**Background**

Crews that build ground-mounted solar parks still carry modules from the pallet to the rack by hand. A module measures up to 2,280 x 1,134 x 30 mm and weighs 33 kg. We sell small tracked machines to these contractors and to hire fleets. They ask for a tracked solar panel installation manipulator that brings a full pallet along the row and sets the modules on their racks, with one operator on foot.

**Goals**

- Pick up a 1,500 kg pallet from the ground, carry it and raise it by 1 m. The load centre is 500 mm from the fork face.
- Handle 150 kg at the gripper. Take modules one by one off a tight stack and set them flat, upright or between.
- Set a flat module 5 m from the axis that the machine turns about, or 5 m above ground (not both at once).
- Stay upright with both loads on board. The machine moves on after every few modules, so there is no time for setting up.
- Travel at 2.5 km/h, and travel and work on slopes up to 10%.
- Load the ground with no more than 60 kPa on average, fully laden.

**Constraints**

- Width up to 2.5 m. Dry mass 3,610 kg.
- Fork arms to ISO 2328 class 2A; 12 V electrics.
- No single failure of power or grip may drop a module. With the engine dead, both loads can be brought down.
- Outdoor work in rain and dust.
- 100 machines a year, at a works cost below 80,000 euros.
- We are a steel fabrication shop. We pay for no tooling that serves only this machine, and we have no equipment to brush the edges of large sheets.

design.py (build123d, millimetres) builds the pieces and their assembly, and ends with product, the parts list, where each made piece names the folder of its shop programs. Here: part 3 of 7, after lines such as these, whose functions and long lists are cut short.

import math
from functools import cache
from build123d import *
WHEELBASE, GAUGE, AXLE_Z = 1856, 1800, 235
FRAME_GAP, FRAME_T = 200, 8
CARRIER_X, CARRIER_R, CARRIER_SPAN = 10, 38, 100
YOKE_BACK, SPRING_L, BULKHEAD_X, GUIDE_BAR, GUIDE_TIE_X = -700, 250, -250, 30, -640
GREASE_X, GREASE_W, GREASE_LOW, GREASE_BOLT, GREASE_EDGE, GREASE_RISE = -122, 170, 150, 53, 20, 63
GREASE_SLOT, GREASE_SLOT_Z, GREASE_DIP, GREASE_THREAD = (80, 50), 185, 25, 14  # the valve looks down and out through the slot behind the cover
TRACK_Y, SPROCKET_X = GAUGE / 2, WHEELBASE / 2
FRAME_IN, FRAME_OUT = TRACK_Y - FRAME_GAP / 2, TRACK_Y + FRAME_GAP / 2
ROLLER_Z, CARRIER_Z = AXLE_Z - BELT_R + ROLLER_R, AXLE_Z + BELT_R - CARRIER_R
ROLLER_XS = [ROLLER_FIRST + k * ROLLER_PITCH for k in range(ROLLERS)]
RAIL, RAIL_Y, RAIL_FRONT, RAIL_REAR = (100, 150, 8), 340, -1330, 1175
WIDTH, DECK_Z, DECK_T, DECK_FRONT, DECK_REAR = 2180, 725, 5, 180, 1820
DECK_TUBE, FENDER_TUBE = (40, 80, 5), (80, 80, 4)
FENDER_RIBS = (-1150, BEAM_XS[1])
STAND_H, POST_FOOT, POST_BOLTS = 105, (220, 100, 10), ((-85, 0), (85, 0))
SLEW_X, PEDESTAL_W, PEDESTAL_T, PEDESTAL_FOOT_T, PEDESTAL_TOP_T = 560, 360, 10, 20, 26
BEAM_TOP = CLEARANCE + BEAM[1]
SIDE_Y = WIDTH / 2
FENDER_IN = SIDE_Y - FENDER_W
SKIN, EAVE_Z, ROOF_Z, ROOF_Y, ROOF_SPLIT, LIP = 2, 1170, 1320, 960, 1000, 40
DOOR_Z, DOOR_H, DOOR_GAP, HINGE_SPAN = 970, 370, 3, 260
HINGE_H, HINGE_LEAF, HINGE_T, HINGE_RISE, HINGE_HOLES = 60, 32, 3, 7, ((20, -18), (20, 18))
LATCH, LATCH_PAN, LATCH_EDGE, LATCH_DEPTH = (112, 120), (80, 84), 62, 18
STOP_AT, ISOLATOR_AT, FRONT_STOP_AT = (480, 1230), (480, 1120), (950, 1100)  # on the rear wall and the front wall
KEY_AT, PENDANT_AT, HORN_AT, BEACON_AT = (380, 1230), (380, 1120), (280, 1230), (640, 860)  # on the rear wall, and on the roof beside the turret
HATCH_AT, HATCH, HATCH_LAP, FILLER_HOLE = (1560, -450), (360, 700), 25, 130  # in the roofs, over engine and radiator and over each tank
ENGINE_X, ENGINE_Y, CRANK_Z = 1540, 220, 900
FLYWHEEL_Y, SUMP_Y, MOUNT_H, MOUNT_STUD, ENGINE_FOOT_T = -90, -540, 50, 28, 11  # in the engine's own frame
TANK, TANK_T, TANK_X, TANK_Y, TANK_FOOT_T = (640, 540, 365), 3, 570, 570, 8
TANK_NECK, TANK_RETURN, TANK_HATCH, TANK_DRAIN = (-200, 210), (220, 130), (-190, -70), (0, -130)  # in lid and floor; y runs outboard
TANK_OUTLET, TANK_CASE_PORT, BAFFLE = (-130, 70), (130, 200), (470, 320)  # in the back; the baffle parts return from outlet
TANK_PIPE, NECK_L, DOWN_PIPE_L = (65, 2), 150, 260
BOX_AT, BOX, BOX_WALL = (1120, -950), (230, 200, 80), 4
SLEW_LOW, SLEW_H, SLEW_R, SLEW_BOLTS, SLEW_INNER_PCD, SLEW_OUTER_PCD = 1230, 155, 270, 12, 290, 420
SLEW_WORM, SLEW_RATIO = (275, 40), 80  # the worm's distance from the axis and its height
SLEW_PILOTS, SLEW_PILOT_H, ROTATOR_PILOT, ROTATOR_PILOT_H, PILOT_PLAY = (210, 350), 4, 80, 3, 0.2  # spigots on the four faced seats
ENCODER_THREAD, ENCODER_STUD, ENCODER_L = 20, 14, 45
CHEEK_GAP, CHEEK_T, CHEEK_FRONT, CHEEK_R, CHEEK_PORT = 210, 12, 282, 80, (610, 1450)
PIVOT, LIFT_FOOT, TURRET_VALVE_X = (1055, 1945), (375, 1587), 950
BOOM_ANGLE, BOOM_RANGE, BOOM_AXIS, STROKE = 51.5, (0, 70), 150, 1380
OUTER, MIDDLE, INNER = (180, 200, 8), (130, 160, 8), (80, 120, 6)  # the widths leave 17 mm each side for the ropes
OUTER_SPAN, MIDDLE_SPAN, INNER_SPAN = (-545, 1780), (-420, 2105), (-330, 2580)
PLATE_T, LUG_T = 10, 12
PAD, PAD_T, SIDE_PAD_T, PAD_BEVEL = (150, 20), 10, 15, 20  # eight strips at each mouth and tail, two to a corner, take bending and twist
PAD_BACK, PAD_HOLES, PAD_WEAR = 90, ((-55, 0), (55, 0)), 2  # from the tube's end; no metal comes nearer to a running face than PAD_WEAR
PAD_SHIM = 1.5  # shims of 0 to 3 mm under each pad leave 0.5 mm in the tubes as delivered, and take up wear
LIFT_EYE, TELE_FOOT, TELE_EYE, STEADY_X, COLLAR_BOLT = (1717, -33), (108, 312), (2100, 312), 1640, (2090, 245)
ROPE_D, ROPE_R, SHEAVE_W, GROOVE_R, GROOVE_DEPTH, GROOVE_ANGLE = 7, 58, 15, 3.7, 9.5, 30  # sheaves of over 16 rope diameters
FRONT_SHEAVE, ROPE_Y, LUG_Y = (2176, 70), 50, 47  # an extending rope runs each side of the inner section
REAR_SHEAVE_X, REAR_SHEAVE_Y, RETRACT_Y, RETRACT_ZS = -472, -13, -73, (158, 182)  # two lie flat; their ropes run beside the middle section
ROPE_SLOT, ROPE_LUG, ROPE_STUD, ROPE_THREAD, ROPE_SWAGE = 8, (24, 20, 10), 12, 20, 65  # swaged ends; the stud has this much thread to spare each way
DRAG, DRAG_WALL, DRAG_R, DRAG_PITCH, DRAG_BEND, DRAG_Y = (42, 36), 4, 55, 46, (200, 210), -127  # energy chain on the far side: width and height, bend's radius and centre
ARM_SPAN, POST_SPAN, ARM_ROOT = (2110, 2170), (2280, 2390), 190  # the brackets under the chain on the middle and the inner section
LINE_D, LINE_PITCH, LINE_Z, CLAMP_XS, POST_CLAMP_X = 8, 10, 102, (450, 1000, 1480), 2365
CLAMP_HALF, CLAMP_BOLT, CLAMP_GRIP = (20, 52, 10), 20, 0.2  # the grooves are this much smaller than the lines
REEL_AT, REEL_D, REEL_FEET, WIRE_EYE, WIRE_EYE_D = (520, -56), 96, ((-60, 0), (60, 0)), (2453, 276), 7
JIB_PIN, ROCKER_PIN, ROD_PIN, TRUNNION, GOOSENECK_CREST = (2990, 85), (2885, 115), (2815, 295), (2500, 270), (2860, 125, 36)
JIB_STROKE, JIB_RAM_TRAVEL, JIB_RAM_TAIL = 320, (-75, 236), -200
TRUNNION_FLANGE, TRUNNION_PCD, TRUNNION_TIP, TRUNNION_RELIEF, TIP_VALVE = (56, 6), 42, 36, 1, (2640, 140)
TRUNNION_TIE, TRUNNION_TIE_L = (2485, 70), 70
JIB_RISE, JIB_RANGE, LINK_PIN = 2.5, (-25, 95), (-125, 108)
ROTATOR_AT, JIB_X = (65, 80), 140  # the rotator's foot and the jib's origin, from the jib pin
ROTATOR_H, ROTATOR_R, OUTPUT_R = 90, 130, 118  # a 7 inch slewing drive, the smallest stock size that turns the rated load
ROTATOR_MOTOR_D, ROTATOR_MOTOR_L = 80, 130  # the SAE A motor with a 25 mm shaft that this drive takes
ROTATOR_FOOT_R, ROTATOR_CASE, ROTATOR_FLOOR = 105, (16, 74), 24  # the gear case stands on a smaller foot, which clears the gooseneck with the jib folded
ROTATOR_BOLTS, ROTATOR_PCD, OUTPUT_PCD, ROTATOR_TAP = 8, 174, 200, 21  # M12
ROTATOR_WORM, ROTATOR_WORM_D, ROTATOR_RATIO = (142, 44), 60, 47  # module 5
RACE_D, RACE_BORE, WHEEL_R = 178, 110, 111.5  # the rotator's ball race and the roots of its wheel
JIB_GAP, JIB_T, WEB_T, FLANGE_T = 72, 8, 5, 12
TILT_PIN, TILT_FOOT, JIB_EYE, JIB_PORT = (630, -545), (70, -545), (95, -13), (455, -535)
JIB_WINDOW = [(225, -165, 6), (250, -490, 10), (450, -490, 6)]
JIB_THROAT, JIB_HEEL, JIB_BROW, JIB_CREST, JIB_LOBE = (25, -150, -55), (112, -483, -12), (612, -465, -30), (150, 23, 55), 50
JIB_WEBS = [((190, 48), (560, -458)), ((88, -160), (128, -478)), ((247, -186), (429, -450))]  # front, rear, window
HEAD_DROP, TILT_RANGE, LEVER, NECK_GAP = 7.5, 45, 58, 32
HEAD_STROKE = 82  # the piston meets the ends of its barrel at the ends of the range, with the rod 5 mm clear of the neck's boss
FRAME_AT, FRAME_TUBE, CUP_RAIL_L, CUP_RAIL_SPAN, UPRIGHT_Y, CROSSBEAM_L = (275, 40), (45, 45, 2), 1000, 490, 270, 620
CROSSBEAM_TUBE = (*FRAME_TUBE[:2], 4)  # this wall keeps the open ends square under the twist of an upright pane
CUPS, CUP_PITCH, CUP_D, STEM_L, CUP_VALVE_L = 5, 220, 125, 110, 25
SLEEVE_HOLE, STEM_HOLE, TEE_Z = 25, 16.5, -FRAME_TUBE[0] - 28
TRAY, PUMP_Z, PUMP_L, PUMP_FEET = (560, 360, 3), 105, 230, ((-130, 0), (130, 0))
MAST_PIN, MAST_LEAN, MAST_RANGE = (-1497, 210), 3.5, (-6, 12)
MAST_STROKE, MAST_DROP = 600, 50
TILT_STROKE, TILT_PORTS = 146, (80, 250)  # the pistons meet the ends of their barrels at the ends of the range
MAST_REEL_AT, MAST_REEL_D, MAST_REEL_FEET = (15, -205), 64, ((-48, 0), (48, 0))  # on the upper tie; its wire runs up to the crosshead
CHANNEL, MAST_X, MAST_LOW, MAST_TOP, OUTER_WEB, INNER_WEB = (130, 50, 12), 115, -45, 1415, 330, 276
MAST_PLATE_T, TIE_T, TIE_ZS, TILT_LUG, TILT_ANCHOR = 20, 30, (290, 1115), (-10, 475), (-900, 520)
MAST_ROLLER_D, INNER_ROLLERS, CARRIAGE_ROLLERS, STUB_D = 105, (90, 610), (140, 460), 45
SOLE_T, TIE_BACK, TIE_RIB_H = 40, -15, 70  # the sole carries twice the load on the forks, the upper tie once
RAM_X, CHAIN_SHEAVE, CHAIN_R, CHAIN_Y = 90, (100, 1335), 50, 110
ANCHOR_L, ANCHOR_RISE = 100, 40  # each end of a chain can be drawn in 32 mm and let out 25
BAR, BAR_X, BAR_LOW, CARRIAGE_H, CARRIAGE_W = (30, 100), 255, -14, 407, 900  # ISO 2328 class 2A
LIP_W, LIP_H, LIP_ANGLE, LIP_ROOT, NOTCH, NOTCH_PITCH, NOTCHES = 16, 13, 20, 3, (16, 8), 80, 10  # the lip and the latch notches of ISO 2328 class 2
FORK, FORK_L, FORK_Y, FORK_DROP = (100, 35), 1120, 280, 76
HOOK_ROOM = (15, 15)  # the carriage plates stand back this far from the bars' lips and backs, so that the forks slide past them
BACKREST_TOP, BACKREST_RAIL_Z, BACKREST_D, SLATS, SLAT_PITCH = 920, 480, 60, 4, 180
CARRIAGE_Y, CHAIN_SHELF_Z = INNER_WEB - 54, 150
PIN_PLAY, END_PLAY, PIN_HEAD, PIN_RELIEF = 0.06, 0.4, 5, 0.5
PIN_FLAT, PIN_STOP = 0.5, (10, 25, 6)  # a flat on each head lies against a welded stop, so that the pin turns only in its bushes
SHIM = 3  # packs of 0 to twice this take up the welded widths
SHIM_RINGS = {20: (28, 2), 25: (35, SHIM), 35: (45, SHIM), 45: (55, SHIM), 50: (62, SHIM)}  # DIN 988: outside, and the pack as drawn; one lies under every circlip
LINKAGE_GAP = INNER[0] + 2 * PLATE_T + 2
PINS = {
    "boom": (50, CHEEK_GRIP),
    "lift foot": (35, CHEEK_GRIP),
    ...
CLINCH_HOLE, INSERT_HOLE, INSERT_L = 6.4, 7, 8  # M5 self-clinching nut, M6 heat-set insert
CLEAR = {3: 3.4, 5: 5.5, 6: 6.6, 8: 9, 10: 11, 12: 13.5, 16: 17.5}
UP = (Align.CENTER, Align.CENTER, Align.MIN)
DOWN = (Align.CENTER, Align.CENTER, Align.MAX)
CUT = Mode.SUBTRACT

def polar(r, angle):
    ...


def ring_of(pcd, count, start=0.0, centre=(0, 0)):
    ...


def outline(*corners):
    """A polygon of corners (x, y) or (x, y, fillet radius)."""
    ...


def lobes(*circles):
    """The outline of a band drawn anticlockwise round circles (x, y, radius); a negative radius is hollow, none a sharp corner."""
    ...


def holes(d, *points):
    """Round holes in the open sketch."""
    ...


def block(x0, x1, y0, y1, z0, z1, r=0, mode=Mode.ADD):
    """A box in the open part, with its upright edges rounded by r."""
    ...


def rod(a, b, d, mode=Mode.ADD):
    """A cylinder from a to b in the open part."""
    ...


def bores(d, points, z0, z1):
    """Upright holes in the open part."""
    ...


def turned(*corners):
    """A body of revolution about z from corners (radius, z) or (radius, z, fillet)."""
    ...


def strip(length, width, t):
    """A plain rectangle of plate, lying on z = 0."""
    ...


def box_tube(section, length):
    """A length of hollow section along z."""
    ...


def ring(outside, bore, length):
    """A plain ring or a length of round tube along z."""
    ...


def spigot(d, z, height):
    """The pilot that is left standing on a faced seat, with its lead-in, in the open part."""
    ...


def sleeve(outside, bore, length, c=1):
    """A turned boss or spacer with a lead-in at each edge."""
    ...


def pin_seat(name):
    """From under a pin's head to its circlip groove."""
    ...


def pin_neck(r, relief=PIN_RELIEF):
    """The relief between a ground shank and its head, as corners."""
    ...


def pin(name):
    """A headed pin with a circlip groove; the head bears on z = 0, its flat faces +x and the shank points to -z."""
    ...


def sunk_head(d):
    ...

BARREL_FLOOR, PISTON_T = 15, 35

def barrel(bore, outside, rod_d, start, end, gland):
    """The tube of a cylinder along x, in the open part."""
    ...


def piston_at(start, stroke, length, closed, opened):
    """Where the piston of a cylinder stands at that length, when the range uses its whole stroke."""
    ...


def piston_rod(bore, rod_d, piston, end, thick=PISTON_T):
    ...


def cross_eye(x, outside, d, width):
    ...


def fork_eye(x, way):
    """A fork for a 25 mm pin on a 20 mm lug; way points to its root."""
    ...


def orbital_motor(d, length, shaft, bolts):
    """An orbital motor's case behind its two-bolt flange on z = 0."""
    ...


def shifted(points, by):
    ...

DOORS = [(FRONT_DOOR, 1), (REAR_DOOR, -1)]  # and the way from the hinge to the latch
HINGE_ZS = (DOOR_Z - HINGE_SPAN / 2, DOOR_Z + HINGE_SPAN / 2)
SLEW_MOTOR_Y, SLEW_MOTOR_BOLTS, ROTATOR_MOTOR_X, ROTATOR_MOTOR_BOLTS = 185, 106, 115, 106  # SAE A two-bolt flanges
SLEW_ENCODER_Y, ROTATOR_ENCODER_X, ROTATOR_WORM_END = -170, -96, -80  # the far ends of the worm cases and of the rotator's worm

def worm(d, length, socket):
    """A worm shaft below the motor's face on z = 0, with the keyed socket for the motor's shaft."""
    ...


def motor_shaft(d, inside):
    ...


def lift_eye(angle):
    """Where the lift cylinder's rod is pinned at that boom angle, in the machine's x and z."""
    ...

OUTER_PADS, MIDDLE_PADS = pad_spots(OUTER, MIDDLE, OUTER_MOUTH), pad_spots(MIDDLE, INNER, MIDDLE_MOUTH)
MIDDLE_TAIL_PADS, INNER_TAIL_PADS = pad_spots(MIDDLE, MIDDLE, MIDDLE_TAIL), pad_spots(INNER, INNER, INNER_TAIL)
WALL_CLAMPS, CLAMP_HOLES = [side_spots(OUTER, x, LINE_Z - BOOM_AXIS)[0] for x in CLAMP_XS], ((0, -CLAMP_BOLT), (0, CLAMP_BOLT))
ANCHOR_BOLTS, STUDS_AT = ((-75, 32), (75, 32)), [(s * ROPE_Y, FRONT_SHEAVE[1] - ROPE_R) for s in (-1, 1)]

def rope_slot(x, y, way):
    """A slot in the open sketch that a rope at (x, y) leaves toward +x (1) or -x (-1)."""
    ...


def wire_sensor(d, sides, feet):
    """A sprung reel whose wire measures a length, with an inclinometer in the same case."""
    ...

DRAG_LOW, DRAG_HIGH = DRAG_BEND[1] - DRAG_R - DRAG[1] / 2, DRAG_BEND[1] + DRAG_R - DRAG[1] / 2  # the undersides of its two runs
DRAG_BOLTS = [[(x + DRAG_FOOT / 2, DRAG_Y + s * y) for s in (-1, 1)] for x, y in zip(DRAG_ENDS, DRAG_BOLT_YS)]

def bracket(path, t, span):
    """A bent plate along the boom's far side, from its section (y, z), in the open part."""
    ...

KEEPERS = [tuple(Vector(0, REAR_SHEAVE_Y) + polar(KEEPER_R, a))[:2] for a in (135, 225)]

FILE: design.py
def make_sheave_lug():
    """Three lie across the middle section and reach out of its tail, with the rear sheaves between them; x = 0 is their pin."""
    tail, half = MIDDLE_SPAN[0] - REAR_SHEAVE_X, MIDDLE[0] / 2 - MIDDLE[2]
    with BuildPart() as part:
        with BuildSketch():
            add(lobes((tail + 40, -half), (tail + 40, half), (tail - 5, half), (*KEEPERS[0], 12), (*KEEPERS[1], 12), (tail - 5, -half)))
            holes(25, (0, REAR_SHEAVE_Y))
            holes(6, *KEEPERS)
        extrude(amount=JIB_T)
    return part.part


def make_inner_anchor():
    """Closes the inner section's tail and keeps it square; its edges reach into the gaps for the ropes."""
    with BuildPart() as part:
        with BuildSketch():
            RectangleRounded(2 * LUG_Y + ROPE_LUG[2], INNER[1], 2 * INNER[2])
            holes(LUG_T, (0, 18 - INNER[1] / 2))  # drain
            for s in (-1, 1):
                rope_slot(s * LUG_Y, FRONT_SHEAVE[1] + ROPE_R - BOOM_AXIS, s)
            for z in RETRACT_ZS:
                rope_slot(LUG_Y, z - BOOM_AXIS, 1)
        extrude(amount=LUG_T)
    return part.part


PAD_SINK = sunk_head(6) + 2 * PAD_WEAR


def pad(t, sunk):
    """z = 0 lies on its shim. At a mouth it is screwed from behind, into inserts; at a tail by countersunk screws."""
    half, bevel, r = PAD[0] / 2, t * math.tan(math.radians(PAD_BEVEL)), PAD_SINK / 2
    with BuildPart() as part:
        with BuildSketch(Plane.XZ):
            add(outline((-half, 0), (half, 0), (half - bevel, t), (bevel - half, t)))
        extrude(amount=PAD[1] / 2, both=True)
        bores(CLEAR[6] if sunk else INSERT_HOLE, PAD_HOLES, 0, t)
        if sunk:
            with Locations(*PAD_HOLES):
                add(turned((0, t - r), (r, t), (0, t)), mode=CUT)
    return part.part


def make_wear_pad():
    return pad(PAD_T, False)


def make_side_pad():
    return pad(SIDE_PAD_T, False)


def make_tail_pad():
    return pad(PAD_T, True)


def make_tail_side_pad():
    return pad(SIDE_PAD_T, True)


def make_pad_shim():
    with BuildPart() as part:
        with BuildSketch():
            RectangleRounded(*PAD, 2)
            holes(CLEAR[6], *PAD_HOLES)
        extrude(amount=PAD_SHIM)
    return part.part


def make_line_clamp():
    """One half of a split clamp; the lines are laid in with their fittings on."""
    length, w, h = CLAMP_HALF
    with BuildPart() as part:
        block(-length / 2, length / 2, -w / 2, w / 2, 0, h, 3)
        for y in (-LINE_PITCH, 0, LINE_PITCH):
            rod((-length / 2, y, h), (length / 2, y, h), LINE_D - CLAMP_GRIP, CUT)
        bores(CLEAR[5], CLAMP_HOLES, 0, h)
    return part.part


def make_hose_post():
    """Tows the chain's moving end and grips the lines that leave it."""
    wall = -INNER[0] / 2
    with BuildPart() as part:
        bracket([(wall, BOOM_AXIS), (wall, DRAG_HIGH), (DRAG_Y - 35, DRAG_HIGH)], WEB_T, POST_SPAN)
        bores(CLEAR[6], DRAG_BOLTS[1], DRAG_HIGH - WEB_T, DRAG_HIGH)
        bores(5, shifted(CLAMP_HOLES, (POST_CLAMP_X, DRAG_Y)), DRAG_HIGH - WEB_T, DRAG_HIGH)
    return part.part


TELE_L, STEADY_AT, STEADY_HALF, STEADY_TAP = TELE_EYE[0] - TELE_FOOT[0], STEADY_X - TELE_FOOT[0], OUTER[0] / 2 - 1, 30


def make_telescope_barrel():
    """Pinned at its foot and steadied at its gland by two arms, so that only the rod stands free."""
    end = STROKE + 190
    with BuildPart() as part:
        rod((STEADY_AT, -STEADY_HALF, 0), (STEADY_AT, STEADY_HALF, 0), 30)
        barrel(63, 75, 45, 35, end, 80)
        block(0, 40, -15, 15, -20, 20)
        cross_eye(0, 50, 25, 31)
        block(50, 200, -30, 30, 33, 75, 5)  # holding valve and two relief valves
        rod((200, 0, 46), (end - 100, 0, 46), 12)
        rod((end - 100, 0, 33), (end - 100, 0, 56), 24)
        for s in (-1, 1):
            rod((STEADY_AT, s * STEADY_HALF, 0), (STEADY_AT, s * (STEADY_HALF - STEADY_TAP), 0), 16, CUT)
    return part.part


def make_telescope_rod():
    with BuildPart() as part:
        piston_rod(63, 45, 60, TELE_L)
        cross_eye(TELE_L, 50, 25, MIDDLE[0] - 4)
    return part.part


TIP_VALVE_FEET = ((-40, -28), (40, 28))


def make_gooseneck_plate():
    with BuildPart() as part:
        with BuildSketch():
            add(lobes((2432, 95), (2830, 105, 28), (2925, 40, -42), (*JIB_PIN, 35), GOOSENECK_CREST, (INNER_SPAN[1], 205), (2432, 205)))
            holes(44.4, JIB_PIN, ROCKER_PIN)
            holes(8, *shifted(TIP_VALVE_FEET, TIP_VALVE))
        extrude(amount=PLATE_T)
    return part.part


def make_gooseneck_web():
    return strip(235, INNER[0], WEB_T)


def make_gooseneck_boss():
    return sleeve(44, 28, LINKAGE_GAP - 1)


def make_trunnion_plate():
    with BuildPart() as part:
        with BuildSketch():
            add(lobes((2450, 75, 8), (2520, 75, 8), (*TRUNNION, 32), (2452, 280, 10)))
            holes(25, TRUNNION)
            holes(6, *ring_of(TRUNNION_PCD, 4, 0, TRUNNION))
            holes(WIRE_EYE_D, WIRE_EYE)  # for the boom sensor's wire
        extrude(amount=LUG_T)
    return part.part


def make_trunnion_tie():
    """Closes the third collar under the inner section."""
    return strip(TRUNNION_TIE_L, INNER[0] + 2 * PLATE_T, JIB_T)


TRUNNION_FACE = INNER[0] / 2 + PLATE_T + LUG_T


def make_trunnion_pin():
    """Bolted into a trunnion plate by its flange on z = 0; its tip runs in a bush of the cylinder."""
    r, (flange, t), tip = (25 - PIN_PLAY) / 2, TRUNNION_FLANGE, TRUNNION_TIP - TRUNNION_FACE
    with BuildPart() as part:
        add(turned((0, t), (flange / 2 - 1, t), (flange / 2, t - 1), (flange / 2, 0), *pin_neck(r, TRUNNION_RELIEF), (r, tip + 1), (r - 1, tip), (0, tip)))
        bores(CLEAR[6], ring_of(TRUNNION_PCD, 4), 0, t)
    return part.part


def make_tip_valve():
    """Three cartridge sections; z = 0 lies on the gooseneck."""
    with BuildPart() as part:
        block(-58, 58, -42, 42, 0, 40, 4)
        for x in (-36, 0, 36):
            rod((x, 0, 40), (x, 0, 85), 30)
            rod((x, 0, 85), (x, 0, 93), 10)  # hand override
        bores(CLEAR[8], TIP_VALVE_FEET, 0, 40)
    return part.part


# ---------------------------------------------------------------- knuckle and rotator
KNUCKLE_DROP = BOOM_ANGLE - JIB_RISE
LINK_END = tuple(Vector(JIB_PIN) + Vector(LINK_PIN).rotate(Axis.Z, -KNUCKLE_DROP))[:2]
LINK_L, ROCKER_L, JIB_RAM_L = math.dist(LINK_END, ROD_PIN), math.dist(ROCKER_PIN, ROD_PIN), math.dist(TRUNNION, ROD_PIN)
JIB_RAM_CLOSED, JIB_RAM_OPEN = (JIB_RAM_L + travel for travel in JIB_RAM_TRAVEL)


def make_jib_barrel():
    half, port = INNER[0] / 2 + PLATE_T - 1.5, JIB_RAM_TAIL + 30
    with BuildPart() as part:
        rod((0, -half, 0), (0, half, 0), 44)
        barrel(60, 70, 30, JIB_RAM_TAIL, 212, 40)
        rod((JIB_RAM_TAIL - 30, 0, 0), (JIB_RAM_TAIL, 0, 0), 36)  # position sensor
        block(90, 150, -22, 22, 31, 85, 4)  # holding valve
        rod((port, 0, 44), (90, 0, 44), 10)
        rod((port, 0, 32), (port, 0, 52), 20)
        for s in (-1, 1):
            rod((0, s * (TRUNNION_TIP - 0.4), 0), (0, s * half, 0), 25, CUT)  # bushed sockets
    return part.part


def make_jib_rod():
    with BuildPart() as part:
        piston_rod(60, 30, piston_at(JIB_RAM_TAIL, JIB_STROKE, JIB_RAM_L, JIB_RAM_CLOSED, JIB_RAM_OPEN), JIB_RAM_L)
        cross_eye(JIB_RAM_L, 46, 25, LINKAGE_GAP - 2 * PLATE_T - 2)
    return part.part


def make_rocker():
    with BuildPart() as part:
        with BuildSketch():
            add(lobes((0, 0, 26), (ROCKER_L / 2, -102, -100), (ROCKER_L, 0, 26), (ROCKER_L / 2, -10, 60)))
            holes(25, (0, 0), (ROCKER_L, 0))
        extrude(amount=PLATE_T)
    return part.part


def make_link():
    with BuildPart() as part:
        with BuildSketch():
            add(lobes((0, 0, 25), (LINK_L, 0, 25)))
            holes(28, (0, 0), (LINK_L, 0))
        extrude(amount=PLATE_T)
    return part.part


def make_link_spacer():
    return sleeve(35, 25.5, LINKAGE_GAP - 2 * PLATE_T - 2)


def make_knuckle_plate():
    face = ROTATOR_AT[0] - FLANGE_T
    with BuildPart() as part:
        with BuildSketch():
            add(lobes((0, 0, 38), (face, -8), (face, 168), (-85, 145, 28), (*LINK_PIN, 30), (-72, 38, 22)))
            holes(25, (0, 0), LINK_PIN)
        extrude(amount=PLATE_T)
    return part.part


def make_knuckle_web():
    return strip(110, LINKAGE_GAP, JIB_T)


HOLD_DOWN_HOLES = ring_of(56, 4)  # each flange is screwed down by these while it is faced
ROTATOR_HOLES = ring_of(ROTATOR_PCD, ROTATOR_BOLTS, 180 / ROTATOR_BOLTS)  # turned by half a pitch, so that the heads clear the knuckle's plates
OUTPUT_HOLES = ring_of(OUTPUT_PCD, ROTATOR_BOLTS)


def rotator_flange(r, bolts):
    """Faced after welding, round a spigot that centres it on the rotator."""
    with BuildPart() as part:
        Cylinder(r, FLANGE_T, align=UP)
        spigot(ROTATOR_PILOT, FLANGE_T, ROTATOR_PILOT_H)
        bores(CLEAR[12], bolts, 0, FLANGE_T)
        bores(CLEAR[6], HOLD_DOWN_HOLES, 0, FLANGE_T + ROTATOR_PILOT_H)
    return part.part


def make_knuckle_flange():
    return rotator_flange(ROTATOR_FOOT_R, ROTATOR_HOLES)


def make_rotator_housing():
    """Foot, gear case, inner race and worm case; z runs forward from the knuckle's flange, and x down."""
    y, z, (low, high) = -ROTATOR_WORM[0], ROTATOR_WORM[1], ROTATOR_CASE
    half, ear = ROTATOR_MOTOR_D / 2, ROTATOR_MOTOR_BOLTS / 2 + 13
    with BuildPart() as part:
        add(turned((0, 0), (ROTATOR_FOOT_R, 0), (ROTATOR_FOOT_R, low), (ROTATOR_R, low, 8), (ROTATOR_R, high, 8), (0, high)))
        rod((ROTATOR_ENCODER_X, y, z), (ROTATOR_MOTOR_X, y, z), ROTATOR_WORM_D + 14)
        block(ROTATOR_MOTOR_X - 20, ROTATOR_MOTOR_X, y - ear, y + ear, z - half, z + half)
        add(turned((RACE_D / 2, ROTATOR_FLOOR), (WHEEL_R + 0.5, ROTATOR_FLOOR), (WHEEL_R + 0.5, ROTATOR_H), (RACE_D / 2, ROTATOR_H)), mode=CUT)
        bores(RACE_BORE, [(0, 0)], ROTATOR_FLOOR, high)
        bores(ROTATOR_PILOT, [(0, 0)], 0, ROTATOR_PILOT_H + 1)
        rod((ROTATOR_WORM_END, y, z), (ROTATOR_MOTOR_X, y, z), ROTATOR_WORM_D + 0.2, CUT)
        rod((ROTATOR_ENCODER_X, y, z), (0, y, z), ENCODER_THREAD, CUT)
        for u in (-ROTATOR_MOTOR_BOLTS / 2, ROTATOR_MOTOR_BOLTS / 2):
            rod((ROTATOR_MOTOR_X - 18, y + u, z), (ROTATOR_MOTOR_X, y + u, z), 10, CUT)
        bores(12, ROTATOR_HOLES, 0, ROTATOR_TAP)
    return part.part


def make_rotator_wheel():
    """The outer race, drawn to the roots of its teeth, with the output face."""
    race, low, brim, recess = RACE_D / 2 + 0.1, ROTATOR_FLOOR + 0.2, ROTATOR_CASE[1] + 1, ROTATOR_H - ROTATOR_PILOT_H - 1
    with BuildPart() as part:
        add(turned((race, low), (WHEEL_R, low), (WHEEL_R, brim), (OUTPUT_R, brim), (OUTPUT_R, ROTATOR_H), (0, ROTATOR_H), (0, brim), (race, brim)))
        bores(ROTATOR_PILOT, [(0, 0)], recess, ROTATOR_H)
        bores(12, OUTPUT_HOLES, ROTATOR_H - ROTATOR_TAP, ROTATOR_H)
    return part.part


def make_rotator_worm():
    return worm(ROTATOR_WORM_D, ROTATOR_MOTOR_X - ROTATOR_WORM_END - 0.2, 25)


def make_rotator_motor():
    return orbital_motor(ROTATOR_MOTOR_D, ROTATOR_MOTOR_L, 25, ROTATOR_MOTOR_BOLTS)


def make_rotator_motor_shaft():
    return motor_shaft(25, ROTATOR_MOTOR_L / 2 - 0.2)


# ---------------------------------------------------------------- jib and head
JIB_ROOT = ROTATOR_AT[0] + ROTATOR_H + FLANGE_T - JIB_X


def make_jib_flange():
    return rotator_flange(OUTPUT_R, OUTPUT_HOLES)


def make_jib_plate():
    with BuildPart() as part:
        with BuildSketch():
            add(lobes((JIB_ROOT, JIB_CREST[1] + JIB_CREST[2]), (JIB_ROOT, -94), JIB_THROAT, JIB_HEEL, (*TILT_FOOT, JIB_LOBE), (*TILT_PIN, JIB_LOBE), JIB_BROW, JIB_CREST))
            add(outline(*JIB_WINDOW), mode=CUT)
            holes(60, JIB_EYE)
            holes(36, JIB_PORT)
            holes(25, TILT_PIN)
            holes(20, TILT_FOOT)
        extrude(amount=JIB_T)
    return part.part


def make_jib_front_web():
    return strip(round(math.dist(*JIB_WEBS[0])), JIB_GAP, WEB_T)


def make_jib_short_web():
    return strip(round(math.dist(*JIB_WEBS[1])), JIB_GAP, WEB_T)


def lever_pin(angle):
    """Where the tilt cylinder's rod is pinned when the head is that far down, in the jib's x and z."""
    return tuple(Vector(TILT_PIN) + polar(LEVER, 90 - angle))[:2]


TILT_L, TILT_CLOSED, TILT_OPEN = (math.dist(TILT_FOOT, lever_pin(a)) for a in (HEAD_DROP, -TILT_RANGE, TILT_RANGE))


HEAD_BARREL, HEAD_GLAND, HEAD_PISTON_T = 163, 50, 30


def make_head_barrel():
    with BuildPart() as part:
        barrel(50, 60, 25, HEAD_BARREL, HEAD_BARREL + BARREL_FLOOR + HEAD_PISTON_T + HEAD_STROKE + HEAD_GLAND, HEAD_GLAND)
        rod((0, 0, 0), (HEAD_BARREL + 5, 0, 0), 30)
        cross_eye(0, 40, 20, JIB_GAP - 1)
        block(165, 215, -20, 20, -92, -26, 4)  # holding valve
    return part.part


def make_head_rod():
    with BuildPart() as part:
        piston_rod(50, 25, piston_at(HEAD_BARREL, HEAD_STROKE, TILT_L, TILT_CLOSED, TILT_OPEN), TILT_L, HEAD_PISTON_T)
        cross_eye(TILT_L, 38, 20, NECK_GAP - 1)
    return part.part


CROSSBEAM_X = FRAME_AT[0] - FRAME_TUBE[0]


def make_neck_plate():
    half, z = FRAME_TUBE[0] / 2, FRAME_AT[1]
    with BuildPart() as part:
        with BuildSketch():
            add(lobes((0, 0, 34), (CROSSBEAM_X + 5, z - 42), (CROSSBEAM_X + 5, z + 42), (0, LEVER, 22)))
            with Locations((CROSSBEAM_X, z)):
                Rectangle(2 * half, 2 * half + 0.4, mode=CUT)
            holes(40.4, (0, 0))
            holes(20, (0, LEVER))
        extrude(amount=PLATE_T)
    return part.part


def make_neck_boss():
    return sleeve(40, 28, JIB_GAP - 1)


def make_crossbeam():
    return box_tube(CROSSBEAM_TUBE, CROSSBEAM_L)


def make_frame_upright():
    return box_tube(FRAME_TUBE, CUP_RAIL_SPAN - FRAME_TUBE[0])


CUP_YS = [(k - (CUPS - 1) / 2) * CUP_PITCH for k in range(CUPS)]


def make_cup_rail():
    with BuildPart() as part:
        add(box_tube(FRAME_TUBE, CUP_RAIL_L))
        for y in CUP_YS:
            rod((-FRAME_TUBE[0], 0, CUP_RAIL_L / 2 + y), (FRAME_TUBE[0], 0, CUP_RAIL_L / 2 + y), SLEEVE_HOLE, CUT)
    return part.part


def make_stem_sleeve():
    """Welded through the rail, so that the stem's nut does not crush it."""
    return sleeve(SLEEVE_HOLE - 0.2, STEM_HOLE, FRAME_TUBE[0])


def end_plug(section):
    w, _, wall = section
    ribs = w / 2 - wall + 0.04  # its ribs are drawn as they are squeezed in the tube
    core = w / 2 - wall - 3
    with BuildPart() as part:
        block(-w / 2, w / 2, -w / 2, w / 2, 0, 5, 2 * wall)
        block(-ribs, ribs, -ribs, ribs, -16, 0, wall + 0.04)
        block(-core, core, -core, core, -16, 0, wall, CUT)
    return part.part


def make_tube_plug():
    return end_plug(FRAME_TUBE)


def make_crossbeam_plug():
    return end_plug(CROSSBEAM_TUBE)


PUMP_BOLTS = [(y, z + s * PUMP_Z) for s in (-1, 1) for y, z in PUMP_FEET]


def make_pump_tray():
    with BuildPart() as part:
        with BuildSketch():
            RectangleRounded(*TRAY[:2], 10)
            holes(CLEAR[6], *PUMP_BOLTS)
        extrude(amount=TRAY[2])
    return part.part


def make_vacuum_unit():
    """Diaphragm pump, reservoir, check and blow-off valves, vacuum switch, gauge, alarm and its own battery in one case."""
    with BuildPart() as part:
        block(PUMP_FEET[0][0] - 13, PUMP_FEET[1][0] + 13, -30, 30, 0, 5, 6)
        block(-PUMP_L / 2, PUMP_L / 2, -52, 52, 0, 90, 12)
        rod((40, 0, 90), (40, 0, 102), 42)
        bores(CLEAR[6], PUMP_FEET, 0, 5)
    return part.part


def make_cup_stem():
    """A sprung level compensator; its collar bears on the rail at z = 0, and the hose passes through the tee behind."""
    back, coils = -FRAME_TUBE[0] - 16, []
    for k in range(6):
        coils += [(6, 14 + 12 * k), (8.5, 15 + 12 * k), (8.5, 18 + 12 * k), (6, 19 + 12 * k)]
    with BuildPart() as part:
        add(turned((0, back - 22), (7, back - 22), (7, back), (8, back), (8, 0), (13, 0), (13, 8), (6, 8), *coils, (6, STEM_L - 22), (11, STEM_L - 22), (11, STEM_L), (6.58, STEM_L), (6.58, STEM_L - 12), (2, STEM_L - 12), (2, TEE_Z), (0, TEE_Z)))
        rod((0, -10, TEE_Z), (0, 10, TEE_Z), 8.4, CUT)
    return part.part


def make_blanking_plug():
    """Shuts the last tee of a circuit; z = 0 is the stem's axis."""
    return turned((0, 2.5), (4.2, 2.5), (4.2, 7), (6, 7), (6, 17), (0, 17))


def make_cup_valve():
    """Shuts its cup off when the hose loses its vacuum, and is opened by the blow-off; G1/4 at both ends."""
    with BuildPart() as part:
        with BuildSketch():
            RegularPolygon(19 / 2, 6, major_radius=False)
        extrude(amount=CUP_VALVE_L)
        Cylinder(6.58, 9.5, align=DOWN)
        bores(13.16, [(0, 0)], CUP_VALVE_L - 12, CUP_VALVE_L)
        bores(4, [(0, 0)], -9.5, CUP_VALVE_L)  # the poppet is left out
    return part.part


def make_suction_cup():
    """On a G1/4 spigot; its hexagon seats on z = 0 and the lip faces +z."""
    with BuildPart() as part:
        add(turned((3, -9.5), (6.58, -9.5), (6.58, 0), (10, 0), (10, 6), (12, 6), (12, 14), (CUP_D * 0.36, 20), (CUP_D / 2, 30.5), (CUP_D / 2, 32), (CUP_D * 0.33, 24), (3, 24)))
    return part.part


# ---------------------------------------------------------------- mast and forks
MAST_BACK, MAST_FRONT = MAST_X - CHANNEL[0] / 2, MAST_X + CHANNEL[0] / 2
INNER_LOW, CROSSHEAD_Z, RAM_TOP = MAST_LOW + MAST_DROP + 20, MAST_TOP + 20, 1230
BAR_TOP = BAR_LOW + CARRIAGE_H
BAR_ZS = (BAR_LOW + BAR[1] / 2, BAR_TOP - BAR[1] / 2)


def channel(length):
    w, h, wall = CHANNEL
    with BuildPart() as part:
        with BuildSketch():
            Rectangle(w, h, align=(Align.CENTER, Align.MIN))
            with Locations((0, wall)):
                Rectangle(w - 2 * wall, h, align=(Align.CENTER, Align.MIN), mode=CUT)
        extrude(amount=length)
    return part.part


def make_mast_channel():
    return channel(MAST_TOP - MAST_LOW)


def make_inner_channel():
    return channel(CROSSHEAD_Z - INNER_LOW)


def make_mast_sole():
    with BuildPart() as part:
        with BuildSketch():
            with Locations((MAST_X, 0)):
                Rectangle(CHANNEL[0], 2 * OUTER_WEB)
            holes(CLEAR[16], (RAM_X, 0))
        extrude(amount=SOLE_T)
    return part.part


BRACKET_BOLTS = [(8, y) for y in (-70, 70)]


MAST_REEL_BOLTS = [(MAST_REEL_AT[0], MAST_REEL_AT[1] + y) for y, _ in MAST_REEL_FEET]


def mast_tie(*drilled):
    """Wraps both outer channels from behind and leaves the inner mast free; drilled gives (diameter, places) of its holes."""
    half = [(TIE_BACK, OUTER_WEB + 24, 30), (MAST_FRONT - 20, OUTER_WEB + 24, 10), (MAST_FRONT - 20, OUTER_WEB), (MAST_BACK, OUTER_WEB), (MAST_BACK, INNER_WEB + 8), (MAST_BACK - 18, INNER_WEB + 8)]
    with BuildPart() as part:
        with BuildSketch():
            add(outline(*half, *[(x, -y, *r) for x, y, *r in half[::-1]]))
            holes(8, (MAST_BACK, -OUTER_WEB), (MAST_BACK, OUTER_WEB))  # corner reliefs
            for d, places in drilled:
                holes(d, *places)
        extrude(amount=TIE_T)
    return part.part


def make_lower_tie():
    return mast_tie()


def make_upper_tie():
    return mast_tie((16, BRACKET_BOLTS), (CLEAR[6], MAST_REEL_BOLTS))


def make_mast_sensor():
    return wire_sensor(MAST_REEL_D, (-14, 14), MAST_REEL_FEET)


def make_tie_rib():
    """Stands on the upper tie and carries the pull of the chains out to the channels."""
    half = OUTER_WEB - 10
    with BuildPart() as part:
        with BuildSketch():
            add(outline((-half, 0), (half, 0), (half, 20), (CHAIN_Y + 30, TIE_RIB_H, 30), (-CHAIN_Y - 30, TIE_RIB_H, 30), (-half, 20)))
        extrude(amount=LUG_T)
    return part.part


def make_ram_bracket():
    """Bolted under the upper tie once the inner mast is in; it steadies the ram and anchors the chains."""
    chain = CHAIN_SHEAVE[0] - CHAIN_R
    half = [(TIE_BACK, CHAIN_Y + 30, 10), (chain + 32, CHAIN_Y + 30, 15), (chain + 32, 62, 8), (RAM_X + 30, 54, 6), (RAM_X + 30, 37.5), (RAM_X - 37.5, 37.5, 37)]
    with BuildPart() as part:
        with BuildSketch():
            add(outline(*half, *[(x, -y, *r) for x, y, *r in half[::-1]]))
            holes(CLEAR[16], (chain, -CHAIN_Y), (chain, CHAIN_Y), *BRACKET_BOLTS)
        extrude(amount=MAST_PLATE_T)
    return part.part

def make_mast_foot_lug():
    with BuildPart() as part:
        with BuildSketch():
            add(lobes((0, 0, 45), (MAST_FRONT - 25, MAST_LOW + 10, 10), (MAST_FRONT - 25, 130, 10), (MAST_BACK + 10, 130, 10)))
            holes(60.4, (0, 0))
        extrude(amount=MAST_PLATE_T)
    return part.part


MAST_BOSS_L, BOOM_BOSS_SPAN = RAIL[0] - 2 * SHIM - 1, CHEEK_GAP - 2 * SHIM - 1


def make_mast_boss():
    return sleeve(60, 39, MAST_BOSS_L)


def make_mast_tilt_lug():
    with BuildPart() as part:
        with BuildSketch():
            add(lobes((*TILT_LUG, 30), (MAST_BACK + 20, 410, 10), (MAST_FRONT - 25, 410, 10), (MAST_FRONT - 25, 545, 10), (MAST_BACK + 20, 545, 10)))
            holes(28, TILT_LUG)
        extrude(amount=MAST_PLATE_T)
    return part.part


def tilt_lug(lean):
    """Where a tilt cylinder's rod is pinned at that lean of the mast, in the machine's x and z."""
    arm = Vector(TILT_LUG).rotate(Axis.Z, lean)
    return MAST_PIN[0] - arm.X, MAST_PIN[1] + arm.Y


MAST_RAM_L, MAST_RAM_OPEN, MAST_RAM_CLOSED = (math.dist(TILT_ANCHOR, tilt_lug(a)) for a in (MAST_LEAN, *MAST_RANGE))


TILT_BARREL, TILT_GLAND = 60, 70


def make_tilt_barrel():
    with BuildPart() as part:
        fork_eye(0, 1)
        barrel(63, 75, 35, TILT_BARREL, TILT_BARREL + BARREL_FLOOR + PISTON_T + TILT_STROKE + TILT_GLAND, TILT_GLAND)
        for x in TILT_PORTS:
            rod((x, 0, -35), (x, 0, -50), 26)
    return part.part


def make_tilt_rod():
    with BuildPart() as part:
        fork_eye(MAST_RAM_L, -1)
        piston_rod(63, 35, piston_at(TILT_BARREL, TILT_STROKE, MAST_RAM_L, MAST_RAM_CLOSED, MAST_RAM_OPEN), MAST_RAM_L - 55)
    return part.part


def make_fork_barrel():
    """Single acting; x runs up from the mast's sole."""
    with BuildPart() as part:
        barrel(63, 73, 45, 0, RAM_TOP - MAST_LOW, 70)
        rod((0, 0, 0), (45, 0, 0), 70)
        rod((0, 0, 0), (30, 0, 0), 16, CUT)
    return part.part


def make_fork_rod():
    top = CROSSHEAD_Z - MAST_LOW
    with BuildPart() as part:
        piston_rod(63, 45, RAM_TOP - MAST_LOW - MAST_STROKE - 115, top)
        rod((top - 30, 0, 0), (top, 0, 0), 16, CUT)
    return part.part


def make_crosshead():
    with BuildPart() as part:
        with BuildSketch():
            add(outline((-10, -INNER_WEB, 30), (MAST_FRONT, -INNER_WEB), (MAST_FRONT, INNER_WEB), (-10, INNER_WEB, 30)))
            holes(CLEAR[16], (RAM_X, 0))
            holes(WIRE_EYE_D, MAST_REEL_AT)  # for the mast sensor's wire
        extrude(amount=MAST_PLATE_T)
    return part.part


def make_inner_tie():
    return strip(2 * INNER_WEB - 20, 100, LUG_T)


def make_chain_lug():
    top = CROSSHEAD_Z - CHAIN_SHEAVE[1]
    with BuildPart() as part:
        with BuildSketch():
            add(lobes((0, 0, 28), (45, top), (-45, top)))
            holes(25, (0, 0))
        extrude(amount=LUG_T)
    return part.part


def make_chain_sheave():
    root = CHAIN_R - 7
    return turned((12.5, -15.5), (CHAIN_R + 4, -15.5), (CHAIN_R + 4, -11), (root, -11), (root, 11), (CHAIN_R + 4, 11), (CHAIN_R + 4, 15.5), (12.5, 15.5))


def make_chain_anchor():
    with BuildPart() as part:
        block(-10, 10, -12, 12, 0, 45, 3)
        Cylinder(16 / 2, ANCHOR_L, align=DOWN)
    return part.part


STUB_BASE, STUB_L, ROLLER_W = 7, 38, 31.5  # a pack of shims behind each roller sets its 0.5 mm of side play in the channels as welded


def make_roller_stub():
    r, top = STUB_D / 2 + 0.01, STUB_L
    return turned((0, 0), (30, 0), (30, STUB_BASE), (r, STUB_BASE), (r, top - 1), (r - 1, top), (0, top))


def make_mast_roller():
    return turned((STUB_D / 2, 0), (MAST_ROLLER_D / 2, 0, 3), (MAST_ROLLER_D / 2, ROLLER_W, 3), (STUB_D / 2, ROLLER_W))


def make_carriage_plate():
    """Cut away below so that it passes the sole when the forks are on the ground, and at both lips for the forks' hooks."""
    low, top = BAR_LOW + HOOK_ROOM[0], BAR_TOP - HOOK_ROOM[0]
    with BuildPart() as part:
        with BuildSketch():
            add(lobes((MAST_X, CARRIAGE_ROLLERS[0], 50), (MAST_FRONT - 10, 35, -30), (MAST_FRONT + 20, low), (BAR_X, low), (BAR_X, top), (BAR_X - HOOK_ROOM[1], top + 8, -8), (MAST_X, CARRIAGE_ROLLERS[1], 50)))
        extrude(amount=MAST_PLATE_T)
    return part.part


def make_chain_shelf():
    chain, half = CHAIN_SHEAVE[0] + CHAIN_R, CARRIAGE_Y - MAST_PLATE_T
    with BuildPart() as part:
        with BuildSketch():
            add(outline((BAR_X, -half), (BAR_X, half), (chain - 28, half), (chain - 28, 70, 8), (chain, 55, 8), (chain, -55, 8), (chain - 28, -70, 8), (chain - 28, -half)))
            holes(CLEAR[16], (chain, -CHAIN_Y), (chain, CHAIN_Y))
        extrude(amount=MAST_PLATE_T)
    return part.part


BAR_TAPS, BAR_TAP_L = (-30, 10), 28
NOTCH_YS = [(k - (NOTCHES - 1) / 2) * NOTCH_PITCH for k in range(NOTCHES)]
LIP_SLOPE, HOOK_T, HOOK_PLAY, LATCH_X, LATCH_THREAD = math.tan(math.radians(LIP_ANGLE)), 30, 0.5, BAR_X + BAR[0] - LIP_W / 2, 20


def make_fork_bar():
    """The face toward the forks is +x and the lip is at +y; the lower bar is the same, turned over."""
    x, y = BAR[0] / 2, BAR[1] / 2
    with BuildPart() as part:
        with BuildSketch():
            add(outline((-x, -y), (x, -y), (x, y), (x - LIP_W, y), (x - LIP_W - LIP_H * LIP_SLOPE, y - LIP_H, LIP_ROOT), (-x, y - LIP_H)))
        extrude(amount=CARRIAGE_W)
        with BuildSketch(Plane.YZ):
            with Locations(*[(y, CARRIAGE_W / 2 + z) for z in NOTCH_YS]):
                Rectangle(2 * NOTCH[1], NOTCH[0])
        extrude(amount=x, both=True, mode=CUT)
        bores(12, [(0, v) for v in BAR_TAPS], 0, BAR_TAP_L)
        bores(12, [(0, v) for v in BAR_TAPS], CARRIAGE_W - BAR_TAP_L, CARRIAGE_W)
    return part.part


def make_fork():
    """Its hooks have the throats of ISO 2328 class 2."""
    back, face, low = BAR_X + BAR[0], BAR_X + BAR[0] + FORK[1], BAR_LOW - FORK_DROP
    top, hook, tip, throat, reach = BAR_TOP + HOOK_T, BAR_X - 6, face + FORK_L, back - LIP_W - HOOK_PLAY, LIP_H - LIP_ROOT
    mouth, below = throat - reach * LIP_SLOPE, BAR_LOW - HOOK_PLAY
    with BuildPart() as part:
        with BuildSketch():
            add(outline((back, low, 40), (tip, low), (tip, low + 10), (tip - 450, low + FORK[1]), (face, low + FORK[1], 18), (face, top, 10), (hook, top, 6), (hook, BAR_TOP - reach), (mouth, BAR_TOP - reach),
                        (throat, BAR_TOP), (back, BAR_TOP), (back, below), (throat, below), (mouth, below + reach), (hook, below + reach), (hook, BAR_LOW - 26, 6), (back, BAR_LOW - 26)))
        extrude(amount=FORK[0] / 2, both=True)
        rod((LATCH_X, BAR_TOP, 0), (LATCH_X, top, 0), LATCH_THREAD, CUT)
    return part.part


def make_fork_latch():
    """Screwed into the fork's upper hook; its sprung pin stands in a notch of the bar until the knob is lifted."""
    tip, r, stud = 1 - HOOK_T - NOTCH[1], NOTCH[0] / 2 - HOOK_PLAY, LATCH_THREAD / 2
    return turned((0, tip), (r - 1, tip), (r, tip + 1), (r, -25), (stud, -25), (stud, 0), (13, 0), (13, 8), (5, 8), (5, 16), (14, 20), (14, 32, 3), (0, 32))


BACKREST_BOLTS = [(BAR_X + BAR[0] / 2, z + s * dz) for s, z in zip((-1, 1), BAR_ZS) for dz in BAR_TAPS]


def make_backrest_post():
    x = BAR_X - 8
    with BuildPart() as part:
        with BuildSketch():
            add(outline((x, BAR_LOW - 30, 10), (x + BACKREST_D, BAR_LOW - 30, 10), (x + BACKREST_D, BACKREST_TOP), (x, BACKREST_TOP)))
            holes(CLEAR[12], *BACKREST_BOLTS)
        extrude(amount=PLATE_T)
    return part.part


def make_backrest_rail():
    return strip(BACKREST_D - 10, CARRIAGE_W, PLATE_T)


def make_backrest_slat():
    return strip(40, BACKREST_TOP - BACKREST_RAIL_Z - 2 * PLATE_T, JIB_T)


# ---------------------------------------------------------------- pins
def make_boom_pin():
    return pin("boom")


def make_lift_foot_pin():
    return pin("lift foot")


def make_lift_eye_pin():
    return pin("lift eye")


def make_mast_pin():
    return pin("mast")


def make_short_pin():
    return pin("short")


def make_collar_pin():
    return pin("collar")


def make_linkage_pin():
    return pin("linkage")


def make_head_pin():
    return pin("head")


def make_tilt_foot_pin():
    return pin("tilt foot")


def make_lever_pin():
    return pin("lever")


def make_pin_stop():
    return strip(*PIN_STOP)


def shim_pack(d, t=None):
    return ring(SHIM_RINGS[d][0], d + 0.2, t or SHIM_RINGS[d][1])


# ---------------------------------------------------------------- where things stand
WORLD = Pos(0, 0, 0)
BOOM = Pos(PIVOT[0], 0, PIVOT[1]) * Rot(0, BOOM_ANGLE, 0) * Rot(0, 0, 180)
TUBES = BOOM * Pos(0, 0, BOOM_AXIS)
KNUCKLE = BOOM * Pos(JIB_PIN[0], 0, JIB_PIN[1]) * Rot(0, KNUCKLE_DROP, 0)
ROTATOR = KNUCKLE * Pos(ROTATOR_AT[0], 0, ROTATOR_AT[1]) * Rot(0, 90, 0)
JIB = KNUCKLE * Pos(JIB_X, 0, ROTATOR_AT[1])
HEAD = JIB * Pos(TILT_PIN[0], 0, TILT_PIN[1]) * Rot(0, HEAD_DROP, 0)
FRAME = HEAD * Pos(FRAME_AT[0], 0, FRAME_AT[1])
MAST = Pos(MAST_PIN[0], 0, MAST_PIN[1]) * Rot(0, MAST_LEAN, 0) * Rot(0, 0, 180)
SLEW = Pos(SLEW_X, 0, SLEW_LOW)
SIDES = (-1, 1)


def at(frame, xz, y=0):
    return frame * Pos(xz[0], y, xz[1])


def facing(place, side):
    """z turned to point along side times y."""
    return place * Rot(-90 * side, 0, 0)


def outward(frame, xz, y):
    """Both sides, y from the middle, with z pointing away from it."""
    return [facing(at(frame, xz, s * y), s) for s in SIDES]


def flanks(frame, y, t, xz=(0, 0)):
    """Two upright plates, t thick, whose inner faces are y from the middle."""
    return [at(frame, xz, v) * Rot(90, 0, 0) for v in (-y, y + t)]


def across(x, y=0, z=0):
    """A sketch's x along y, its y upward, and its thickness along x."""
    return Pos(x, y, z) * Location(Plane.YZ)


def athwart(x, y, t):
    """Two plates across the machine, t thick, whose sketches' x runs out to each side from y."""
    return [Pos(x + t, -y, 0) * Rot(0, 0, 180) * across(0), across(x, y)]


def aim(frame, a, b, y=0):
    """At a, with x pointing to b."""
    return at(frame, a, y) * Rot(0, -math.degrees(math.atan2(b[1] - a[1], b[0] - a[0])), 0)


def web(frame, a, b):
    """A strip centred between a and b."""
    return aim(frame, a, b) * Pos(math.dist(a, b) / 2, 0, -WEB_T / 2)


def spots(frames, points, z=0):
    return [f * Pos(x, y, z) for f in (frames if isinstance(frames, list) else [frames]) for x, y in points]


def under(places, depth=0):
    """The same places, depth lower and turned over."""
    return [p * Pos(0, 0, -depth) * Rot(180, 0, 0) for p in places]


def bush_ends(centres, length):
    """A bush flush with each end of bosses that lie along y."""
    return [facing(c * Pos(0, s * length / 2, 0), s) * Rot(180, 0, 0) for c in centres for s in SIDES]


def flat_and_side(places):
    """The pads of two tubes, parted into those above and below and those at the sides."""
    return places[:4] + places[8:12], places[4:8] + places[12:]


def pinned(name, centres, side=1, flat=0):
    """Pins with their heads on that side; flat is the way that a head's flat faces, upward from x."""
    return [facing(c * Pos(0, side * PINS[name][1] / 2, 0) * Rot(0, -flat, 0), side) for c in centres]


def clips(name, pins):
    return under(pins, pin_seat(name) + 0.05)


def pin_stops(name, pins=slice(None)):
    return [p * Pos(PINS[name][0] / 2 + PIN_FLAT + 0.3 + PIN_STOP[0] / 2, 0, 0) for p in PIN_SPOTS[name][pins]]


def clip_shims(*names):
    return [p for name in names for p in under(PIN_SPOTS[name], PINS[name][1])]


DRIVES = outward(WORLD, (SPROCKET_X, AXLE_Z), FRAME_IN)
ROLLER_SPOTS = [facing(Pos(x, s * TRACK_Y, ROLLER_Z), s) for s in SIDES for x in ROLLER_XS]
CARRIERS = outward(WORLD, (CARRIER_X, CARRIER_Z), TRACK_Y)
FRAME_FACES = [Pos(0, s * (FRAME_OUT + FRAME_T), 0) for s in SIDES]
TENSIONERS = [Pos(YOKE_BACK, s * TRACK_Y, AXLE_Z) * Rot(0, 90, 0) * Rot(0, 0, s * (90 - GREASE_DIP)) for s in SIDES]
COVERS = [face * Pos(GREASE_X, 0, 0) * Rot(0, 0, 90 + 90 * s) for s, face in zip(SIDES, FRAME_FACES)]
FENDER_POSTS = [Pos(FENDER_RIBS[1], s * (FENDER_IN + DECK_T + FENDER_TUBE[0] / 2 + 10), BEAM_TOP + STAND_H) for s in SIDES]
TANKS = [Pos(TANK_X, s * TANK_Y, DECK_Z + TANK_FOOT_T) for s in SIDES]
TANK_TOPS = [t * Pos(0, 0, TANK[2] + TANK_T) for t in TANKS]
NECKS, RETURNS, HATCHES = ([t * Pos(x, s * y, 0) for s, t in zip(SIDES, TANK_TOPS)] for x, y in (TANK_NECK, TANK_RETURN, TANK_HATCH))
FILLERS = [neck * Pos(0, 0, NECK_L) for neck in NECKS]
DRAINS = under([t * Pos(TANK_DRAIN[0], s * TANK_DRAIN[1], 0) for s, t in zip(SIDES, TANKS)])
TANK_OUTLETS, CASE_PORTS = ([t * Pos(TANK[0] / 2, s * y, z) * Rot(0, 90, 0) for s, t in zip(SIDES, TANKS)] for y, z in (TANK_OUTLET, TANK_CASE_PORT))
STOP_BUTTONS = [across(DECK_REAR, *STOP_AT), Pos(DECK_FRONT, *FRONT_STOP_AT) * Rot(0, -90, 0)]
REAR_UNITS = [across(DECK_REAR, *p) for p in (ISOLATOR_AT, KEY_AT, PENDANT_AT, HORN_AT)]
SERVICE_HATCH = Pos(*HATCH_AT, ROOF_Z)
ENGINE = Pos(ENGINE_X, ENGINE_Y, DECK_Z)
PUMP = facing(ENGINE * Pos(0, FLYWHEEL_Y, CRANK_Z - DECK_Z), 1)
CONTROLS = Pos(*BOX_AT, DECK_Z)
SLEW_MOTOR = facing(SLEW * Pos(SLEW_WORM[0], SLEW_MOTOR_Y, SLEW_WORM[1]), 1)
UNION_AT = SLEW * Pos(0, 0, SLEW_PILOT_H)
ENCODERS = [facing(SLEW * Pos(SLEW_WORM[0], SLEW_ENCODER_Y, SLEW_WORM[1]), -1), ROTATOR * Pos(ROTATOR_ENCODER_X, -ROTATOR_WORM[0], ROTATOR_WORM[1]) * Rot(0, -90, 0)]
ROTATOR_MOTOR = ROTATOR * Pos(ROTATOR_MOTOR_X, -ROTATOR_WORM[0], ROTATOR_WORM[1]) * Rot(0, 90, 0) * Rot(0, 0, 90)
# A door's frame: x from the hinge line to the latch, z outward from its outer face.
DOOR_FRAMES = [Location(Plane((x, s * SIDE_Y, DOOR_Z), x_dir=(way, 0, 0), z_dir=(0, s, 0))) for (x, *_), way in DOORS for s in SIDES]
HINGES = [f * Pos(DOOR_GAP / 2, z - DOOR_Z, 0) for f in DOOR_FRAMES for z in HINGE_ZS]
SIDE_HINGES, FRAME_LEAF_HOLES = [[h for h in HINGES if h.position.Y * s > 0] for s in SIDES], [(-u, v) for u, v in HINGE_HOLES]
LATCHES = [f * Pos(width - LATCH_EDGE, 0, 0) for f, width in zip(DOOR_FRAMES, [d[1] for d, _ in DOORS for _ in SIDES])]
LIFT_RAM = aim(WORLD, LIFT_FOOT, lift_eye(BOOM_ANGLE))
TELE_RAM = aim(BOOM, TELE_FOOT, TELE_EYE)
PAD_WALLS = [TUBES * p for p in OUTER_PADS + MIDDLE_PADS]
PAD_BACKS = spots(PAD_WALLS[:8], [(0, 0)], -OUTER[2] - PAD_SHIM) + spots(PAD_WALLS[8:], [(0, 0)], -MIDDLE[2] - PAD_SHIM)
TAIL_WALLS = [TUBES * p for p in MIDDLE_TAIL_PADS + INNER_TAIL_PADS]
PAD_SEATS, SIDE_PAD_SEATS = flat_and_side(under(PAD_BACKS))
TAIL_SEATS, SIDE_TAIL_SEATS = flat_and_side(spots(TAIL_WALLS, [(0, 0)], PAD_SHIM))
BOOM_TAIL = TUBES * across(OUTER_SPAN[0] - JIB_T)
CLAMPS = [*[TUBES * p for p in WALL_CLAMPS], BOOM * Pos(POST_CLAMP_X, DRAG_Y, DRAG_HIGH)]
DRAG_FEET = [BOOM * Pos(x, y, z) for bolts, z in zip(DRAG_BOLTS, (DRAG_LOW, DRAG_HIGH)) for x, y in bolts]
SHEAVE_LUGS = [BOOM * Pos(REAR_SHEAVE_X, 0, z) for z in (RETRACT_ZS[0] - SHEAVE_W / 2 - 0.5 - JIB_T, *[z + SHEAVE_W / 2 + 0.5 for z in RETRACT_ZS])]
SHEAVES = [*[BOOM * Pos(REAR_SHEAVE_X, REAR_SHEAVE_Y, z - SHEAVE_W / 2) for z in RETRACT_ZS], *outward(BOOM, FRONT_SHEAVE, ROPE_Y - SHEAVE_W / 2)]
TRUNNIONS = outward(BOOM, TRUNNION, TRUNNION_FACE)
ANCHOR_FACE = OUTER_SPAN[1] + LUG_T
ROPE_STUDS = [BOOM * across(ANCHOR_FACE, *p) for p in STUDS_AT]
ROPE_LUGS = [p * Rot(90, 0, 0) for p in (*[at(BOOM, (x, z), y) for x, y in ((ANCHOR_FACE, RETRACT_Y), (INNER_SPAN[0], LUG_Y)) for z in RETRACT_ZS],
                                         *[at(BOOM, (INNER_SPAN[0] - LUG_T, FRONT_SHEAVE[1] + ROPE_R), s * LUG_Y) * Rot(0, 0, 180) for s in SIDES])]
JIB_RAM = aim(BOOM, TRUNNION, ROD_PIN)
HEAD_RAM = aim(JIB, TILT_FOOT, lever_pin(HEAD_DROP))
TILT_RAMS = [aim(WORLD, TILT_ANCHOR, tilt_lug(MAST_LEAN), s * RAIL_Y) for s in SIDES]
FORK_RAM = MAST * Pos(RAM_X, 0, MAST_LOW) * Rot(0, -90, 0)
LINK = aim(BOOM, ROD_PIN, LINK_END)
LINKS = flanks(LINK, LINKAGE_GAP / 2 - PLATE_T - 0.5, PLATE_T)
TIP_BLOCK = at(BOOM, TIP_VALVE, -INNER[0] / 2 - PLATE_T) * Rot(90, 0, 0)
STEMS = [FRAME * Pos(FRAME_TUBE[0] / 2, y, s * CUP_RAIL_SPAN / 2) * Rot(0, 90, 0) for s in SIDES for y in CUP_YS]
TRAY_BACK = FRAME * Pos(FRAME_TUBE[0] / 2, 0, 0) * Rot(0, -90, 0) * Rot(0, 0, 90)
STUBS = [p for y, zs in ((INNER_WEB, INNER_ROLLERS), (CARRIAGE_Y, CARRIAGE_ROLLERS)) for z in zs for p in outward(MAST, (MAST_X, z), y)]
MAST_ANCHORS = [MAST * Pos(CHAIN_SHEAVE[0] - CHAIN_R, s * CHAIN_Y, TIE_ZS[1]) for s in SIDES]
SHELF_ANCHORS = [MAST * Pos(CHAIN_SHEAVE[0] + CHAIN_R, s * CHAIN_Y, CHAIN_SHELF_Z + MAST_PLATE_T) for s in SIDES]
MAST_FEET = [MAST * Pos(0, s * RAIL_Y, 0) for s in SIDES]
MAST_REEL = MAST * Pos(*MAST_REEL_AT, TIE_ZS[1] + TIE_T) * Rot(0, 0, 90)
PIN_SPOTS = {
    "boom": pinned("boom", [BOOM]),
    "lift foot": pinned("lift foot", [LIFT_RAM], -1),
    "lift eye": pinned("lift eye", [at(BOOM, LIFT_EYE)]),
    "mast": [p for s, foot in zip(SIDES, MAST_FEET) for p in pinned("mast", [foot], s, 180)],
    "short": [*[p for ram in TILT_RAMS for p in pinned("short", [ram], -1) + pinned("short", [ram * Pos(MAST_RAM_L, 0, 0)], -1, 180)],
              *[p for s in SIDES for p in pinned("short", [at(MAST, CHAIN_SHEAVE, s * CHAIN_Y)], -s, 90)], *pinned("short", [at(BOOM, TELE_FOOT)], -1, -90)],
    "collar": pinned("collar", [at(BOOM, TELE_EYE)]),
    "linkage": [*pinned("linkage", [at(KNUCKLE, p) for p in ((0, 0), LINK_PIN)], flat=45), *pinned("linkage", [aim(BOOM, ROCKER_PIN, ROD_PIN)], flat=-20), *pinned("linkage", [aim(BOOM, ROD_PIN, ROCKER_PIN)], flat=20)],
    "head": pinned("head", [at(JIB, TILT_PIN)], flat=180),
    "tilt foot": pinned("tilt foot", [at(JIB, TILT_FOOT)]),
    "lever": pinned("lever", [HEAD * Pos(0, 0, LEVER)]),
    "front sheave": pinned("front sheave", [at(BOOM, FRONT_SHEAVE)], flat=180),
    "rear sheave": [SHEAVE_LUGS[2] * Pos(0, REAR_SHEAVE_Y, JIB_T)],
}
PLACED, BODIES = {}, {"chassis": []}
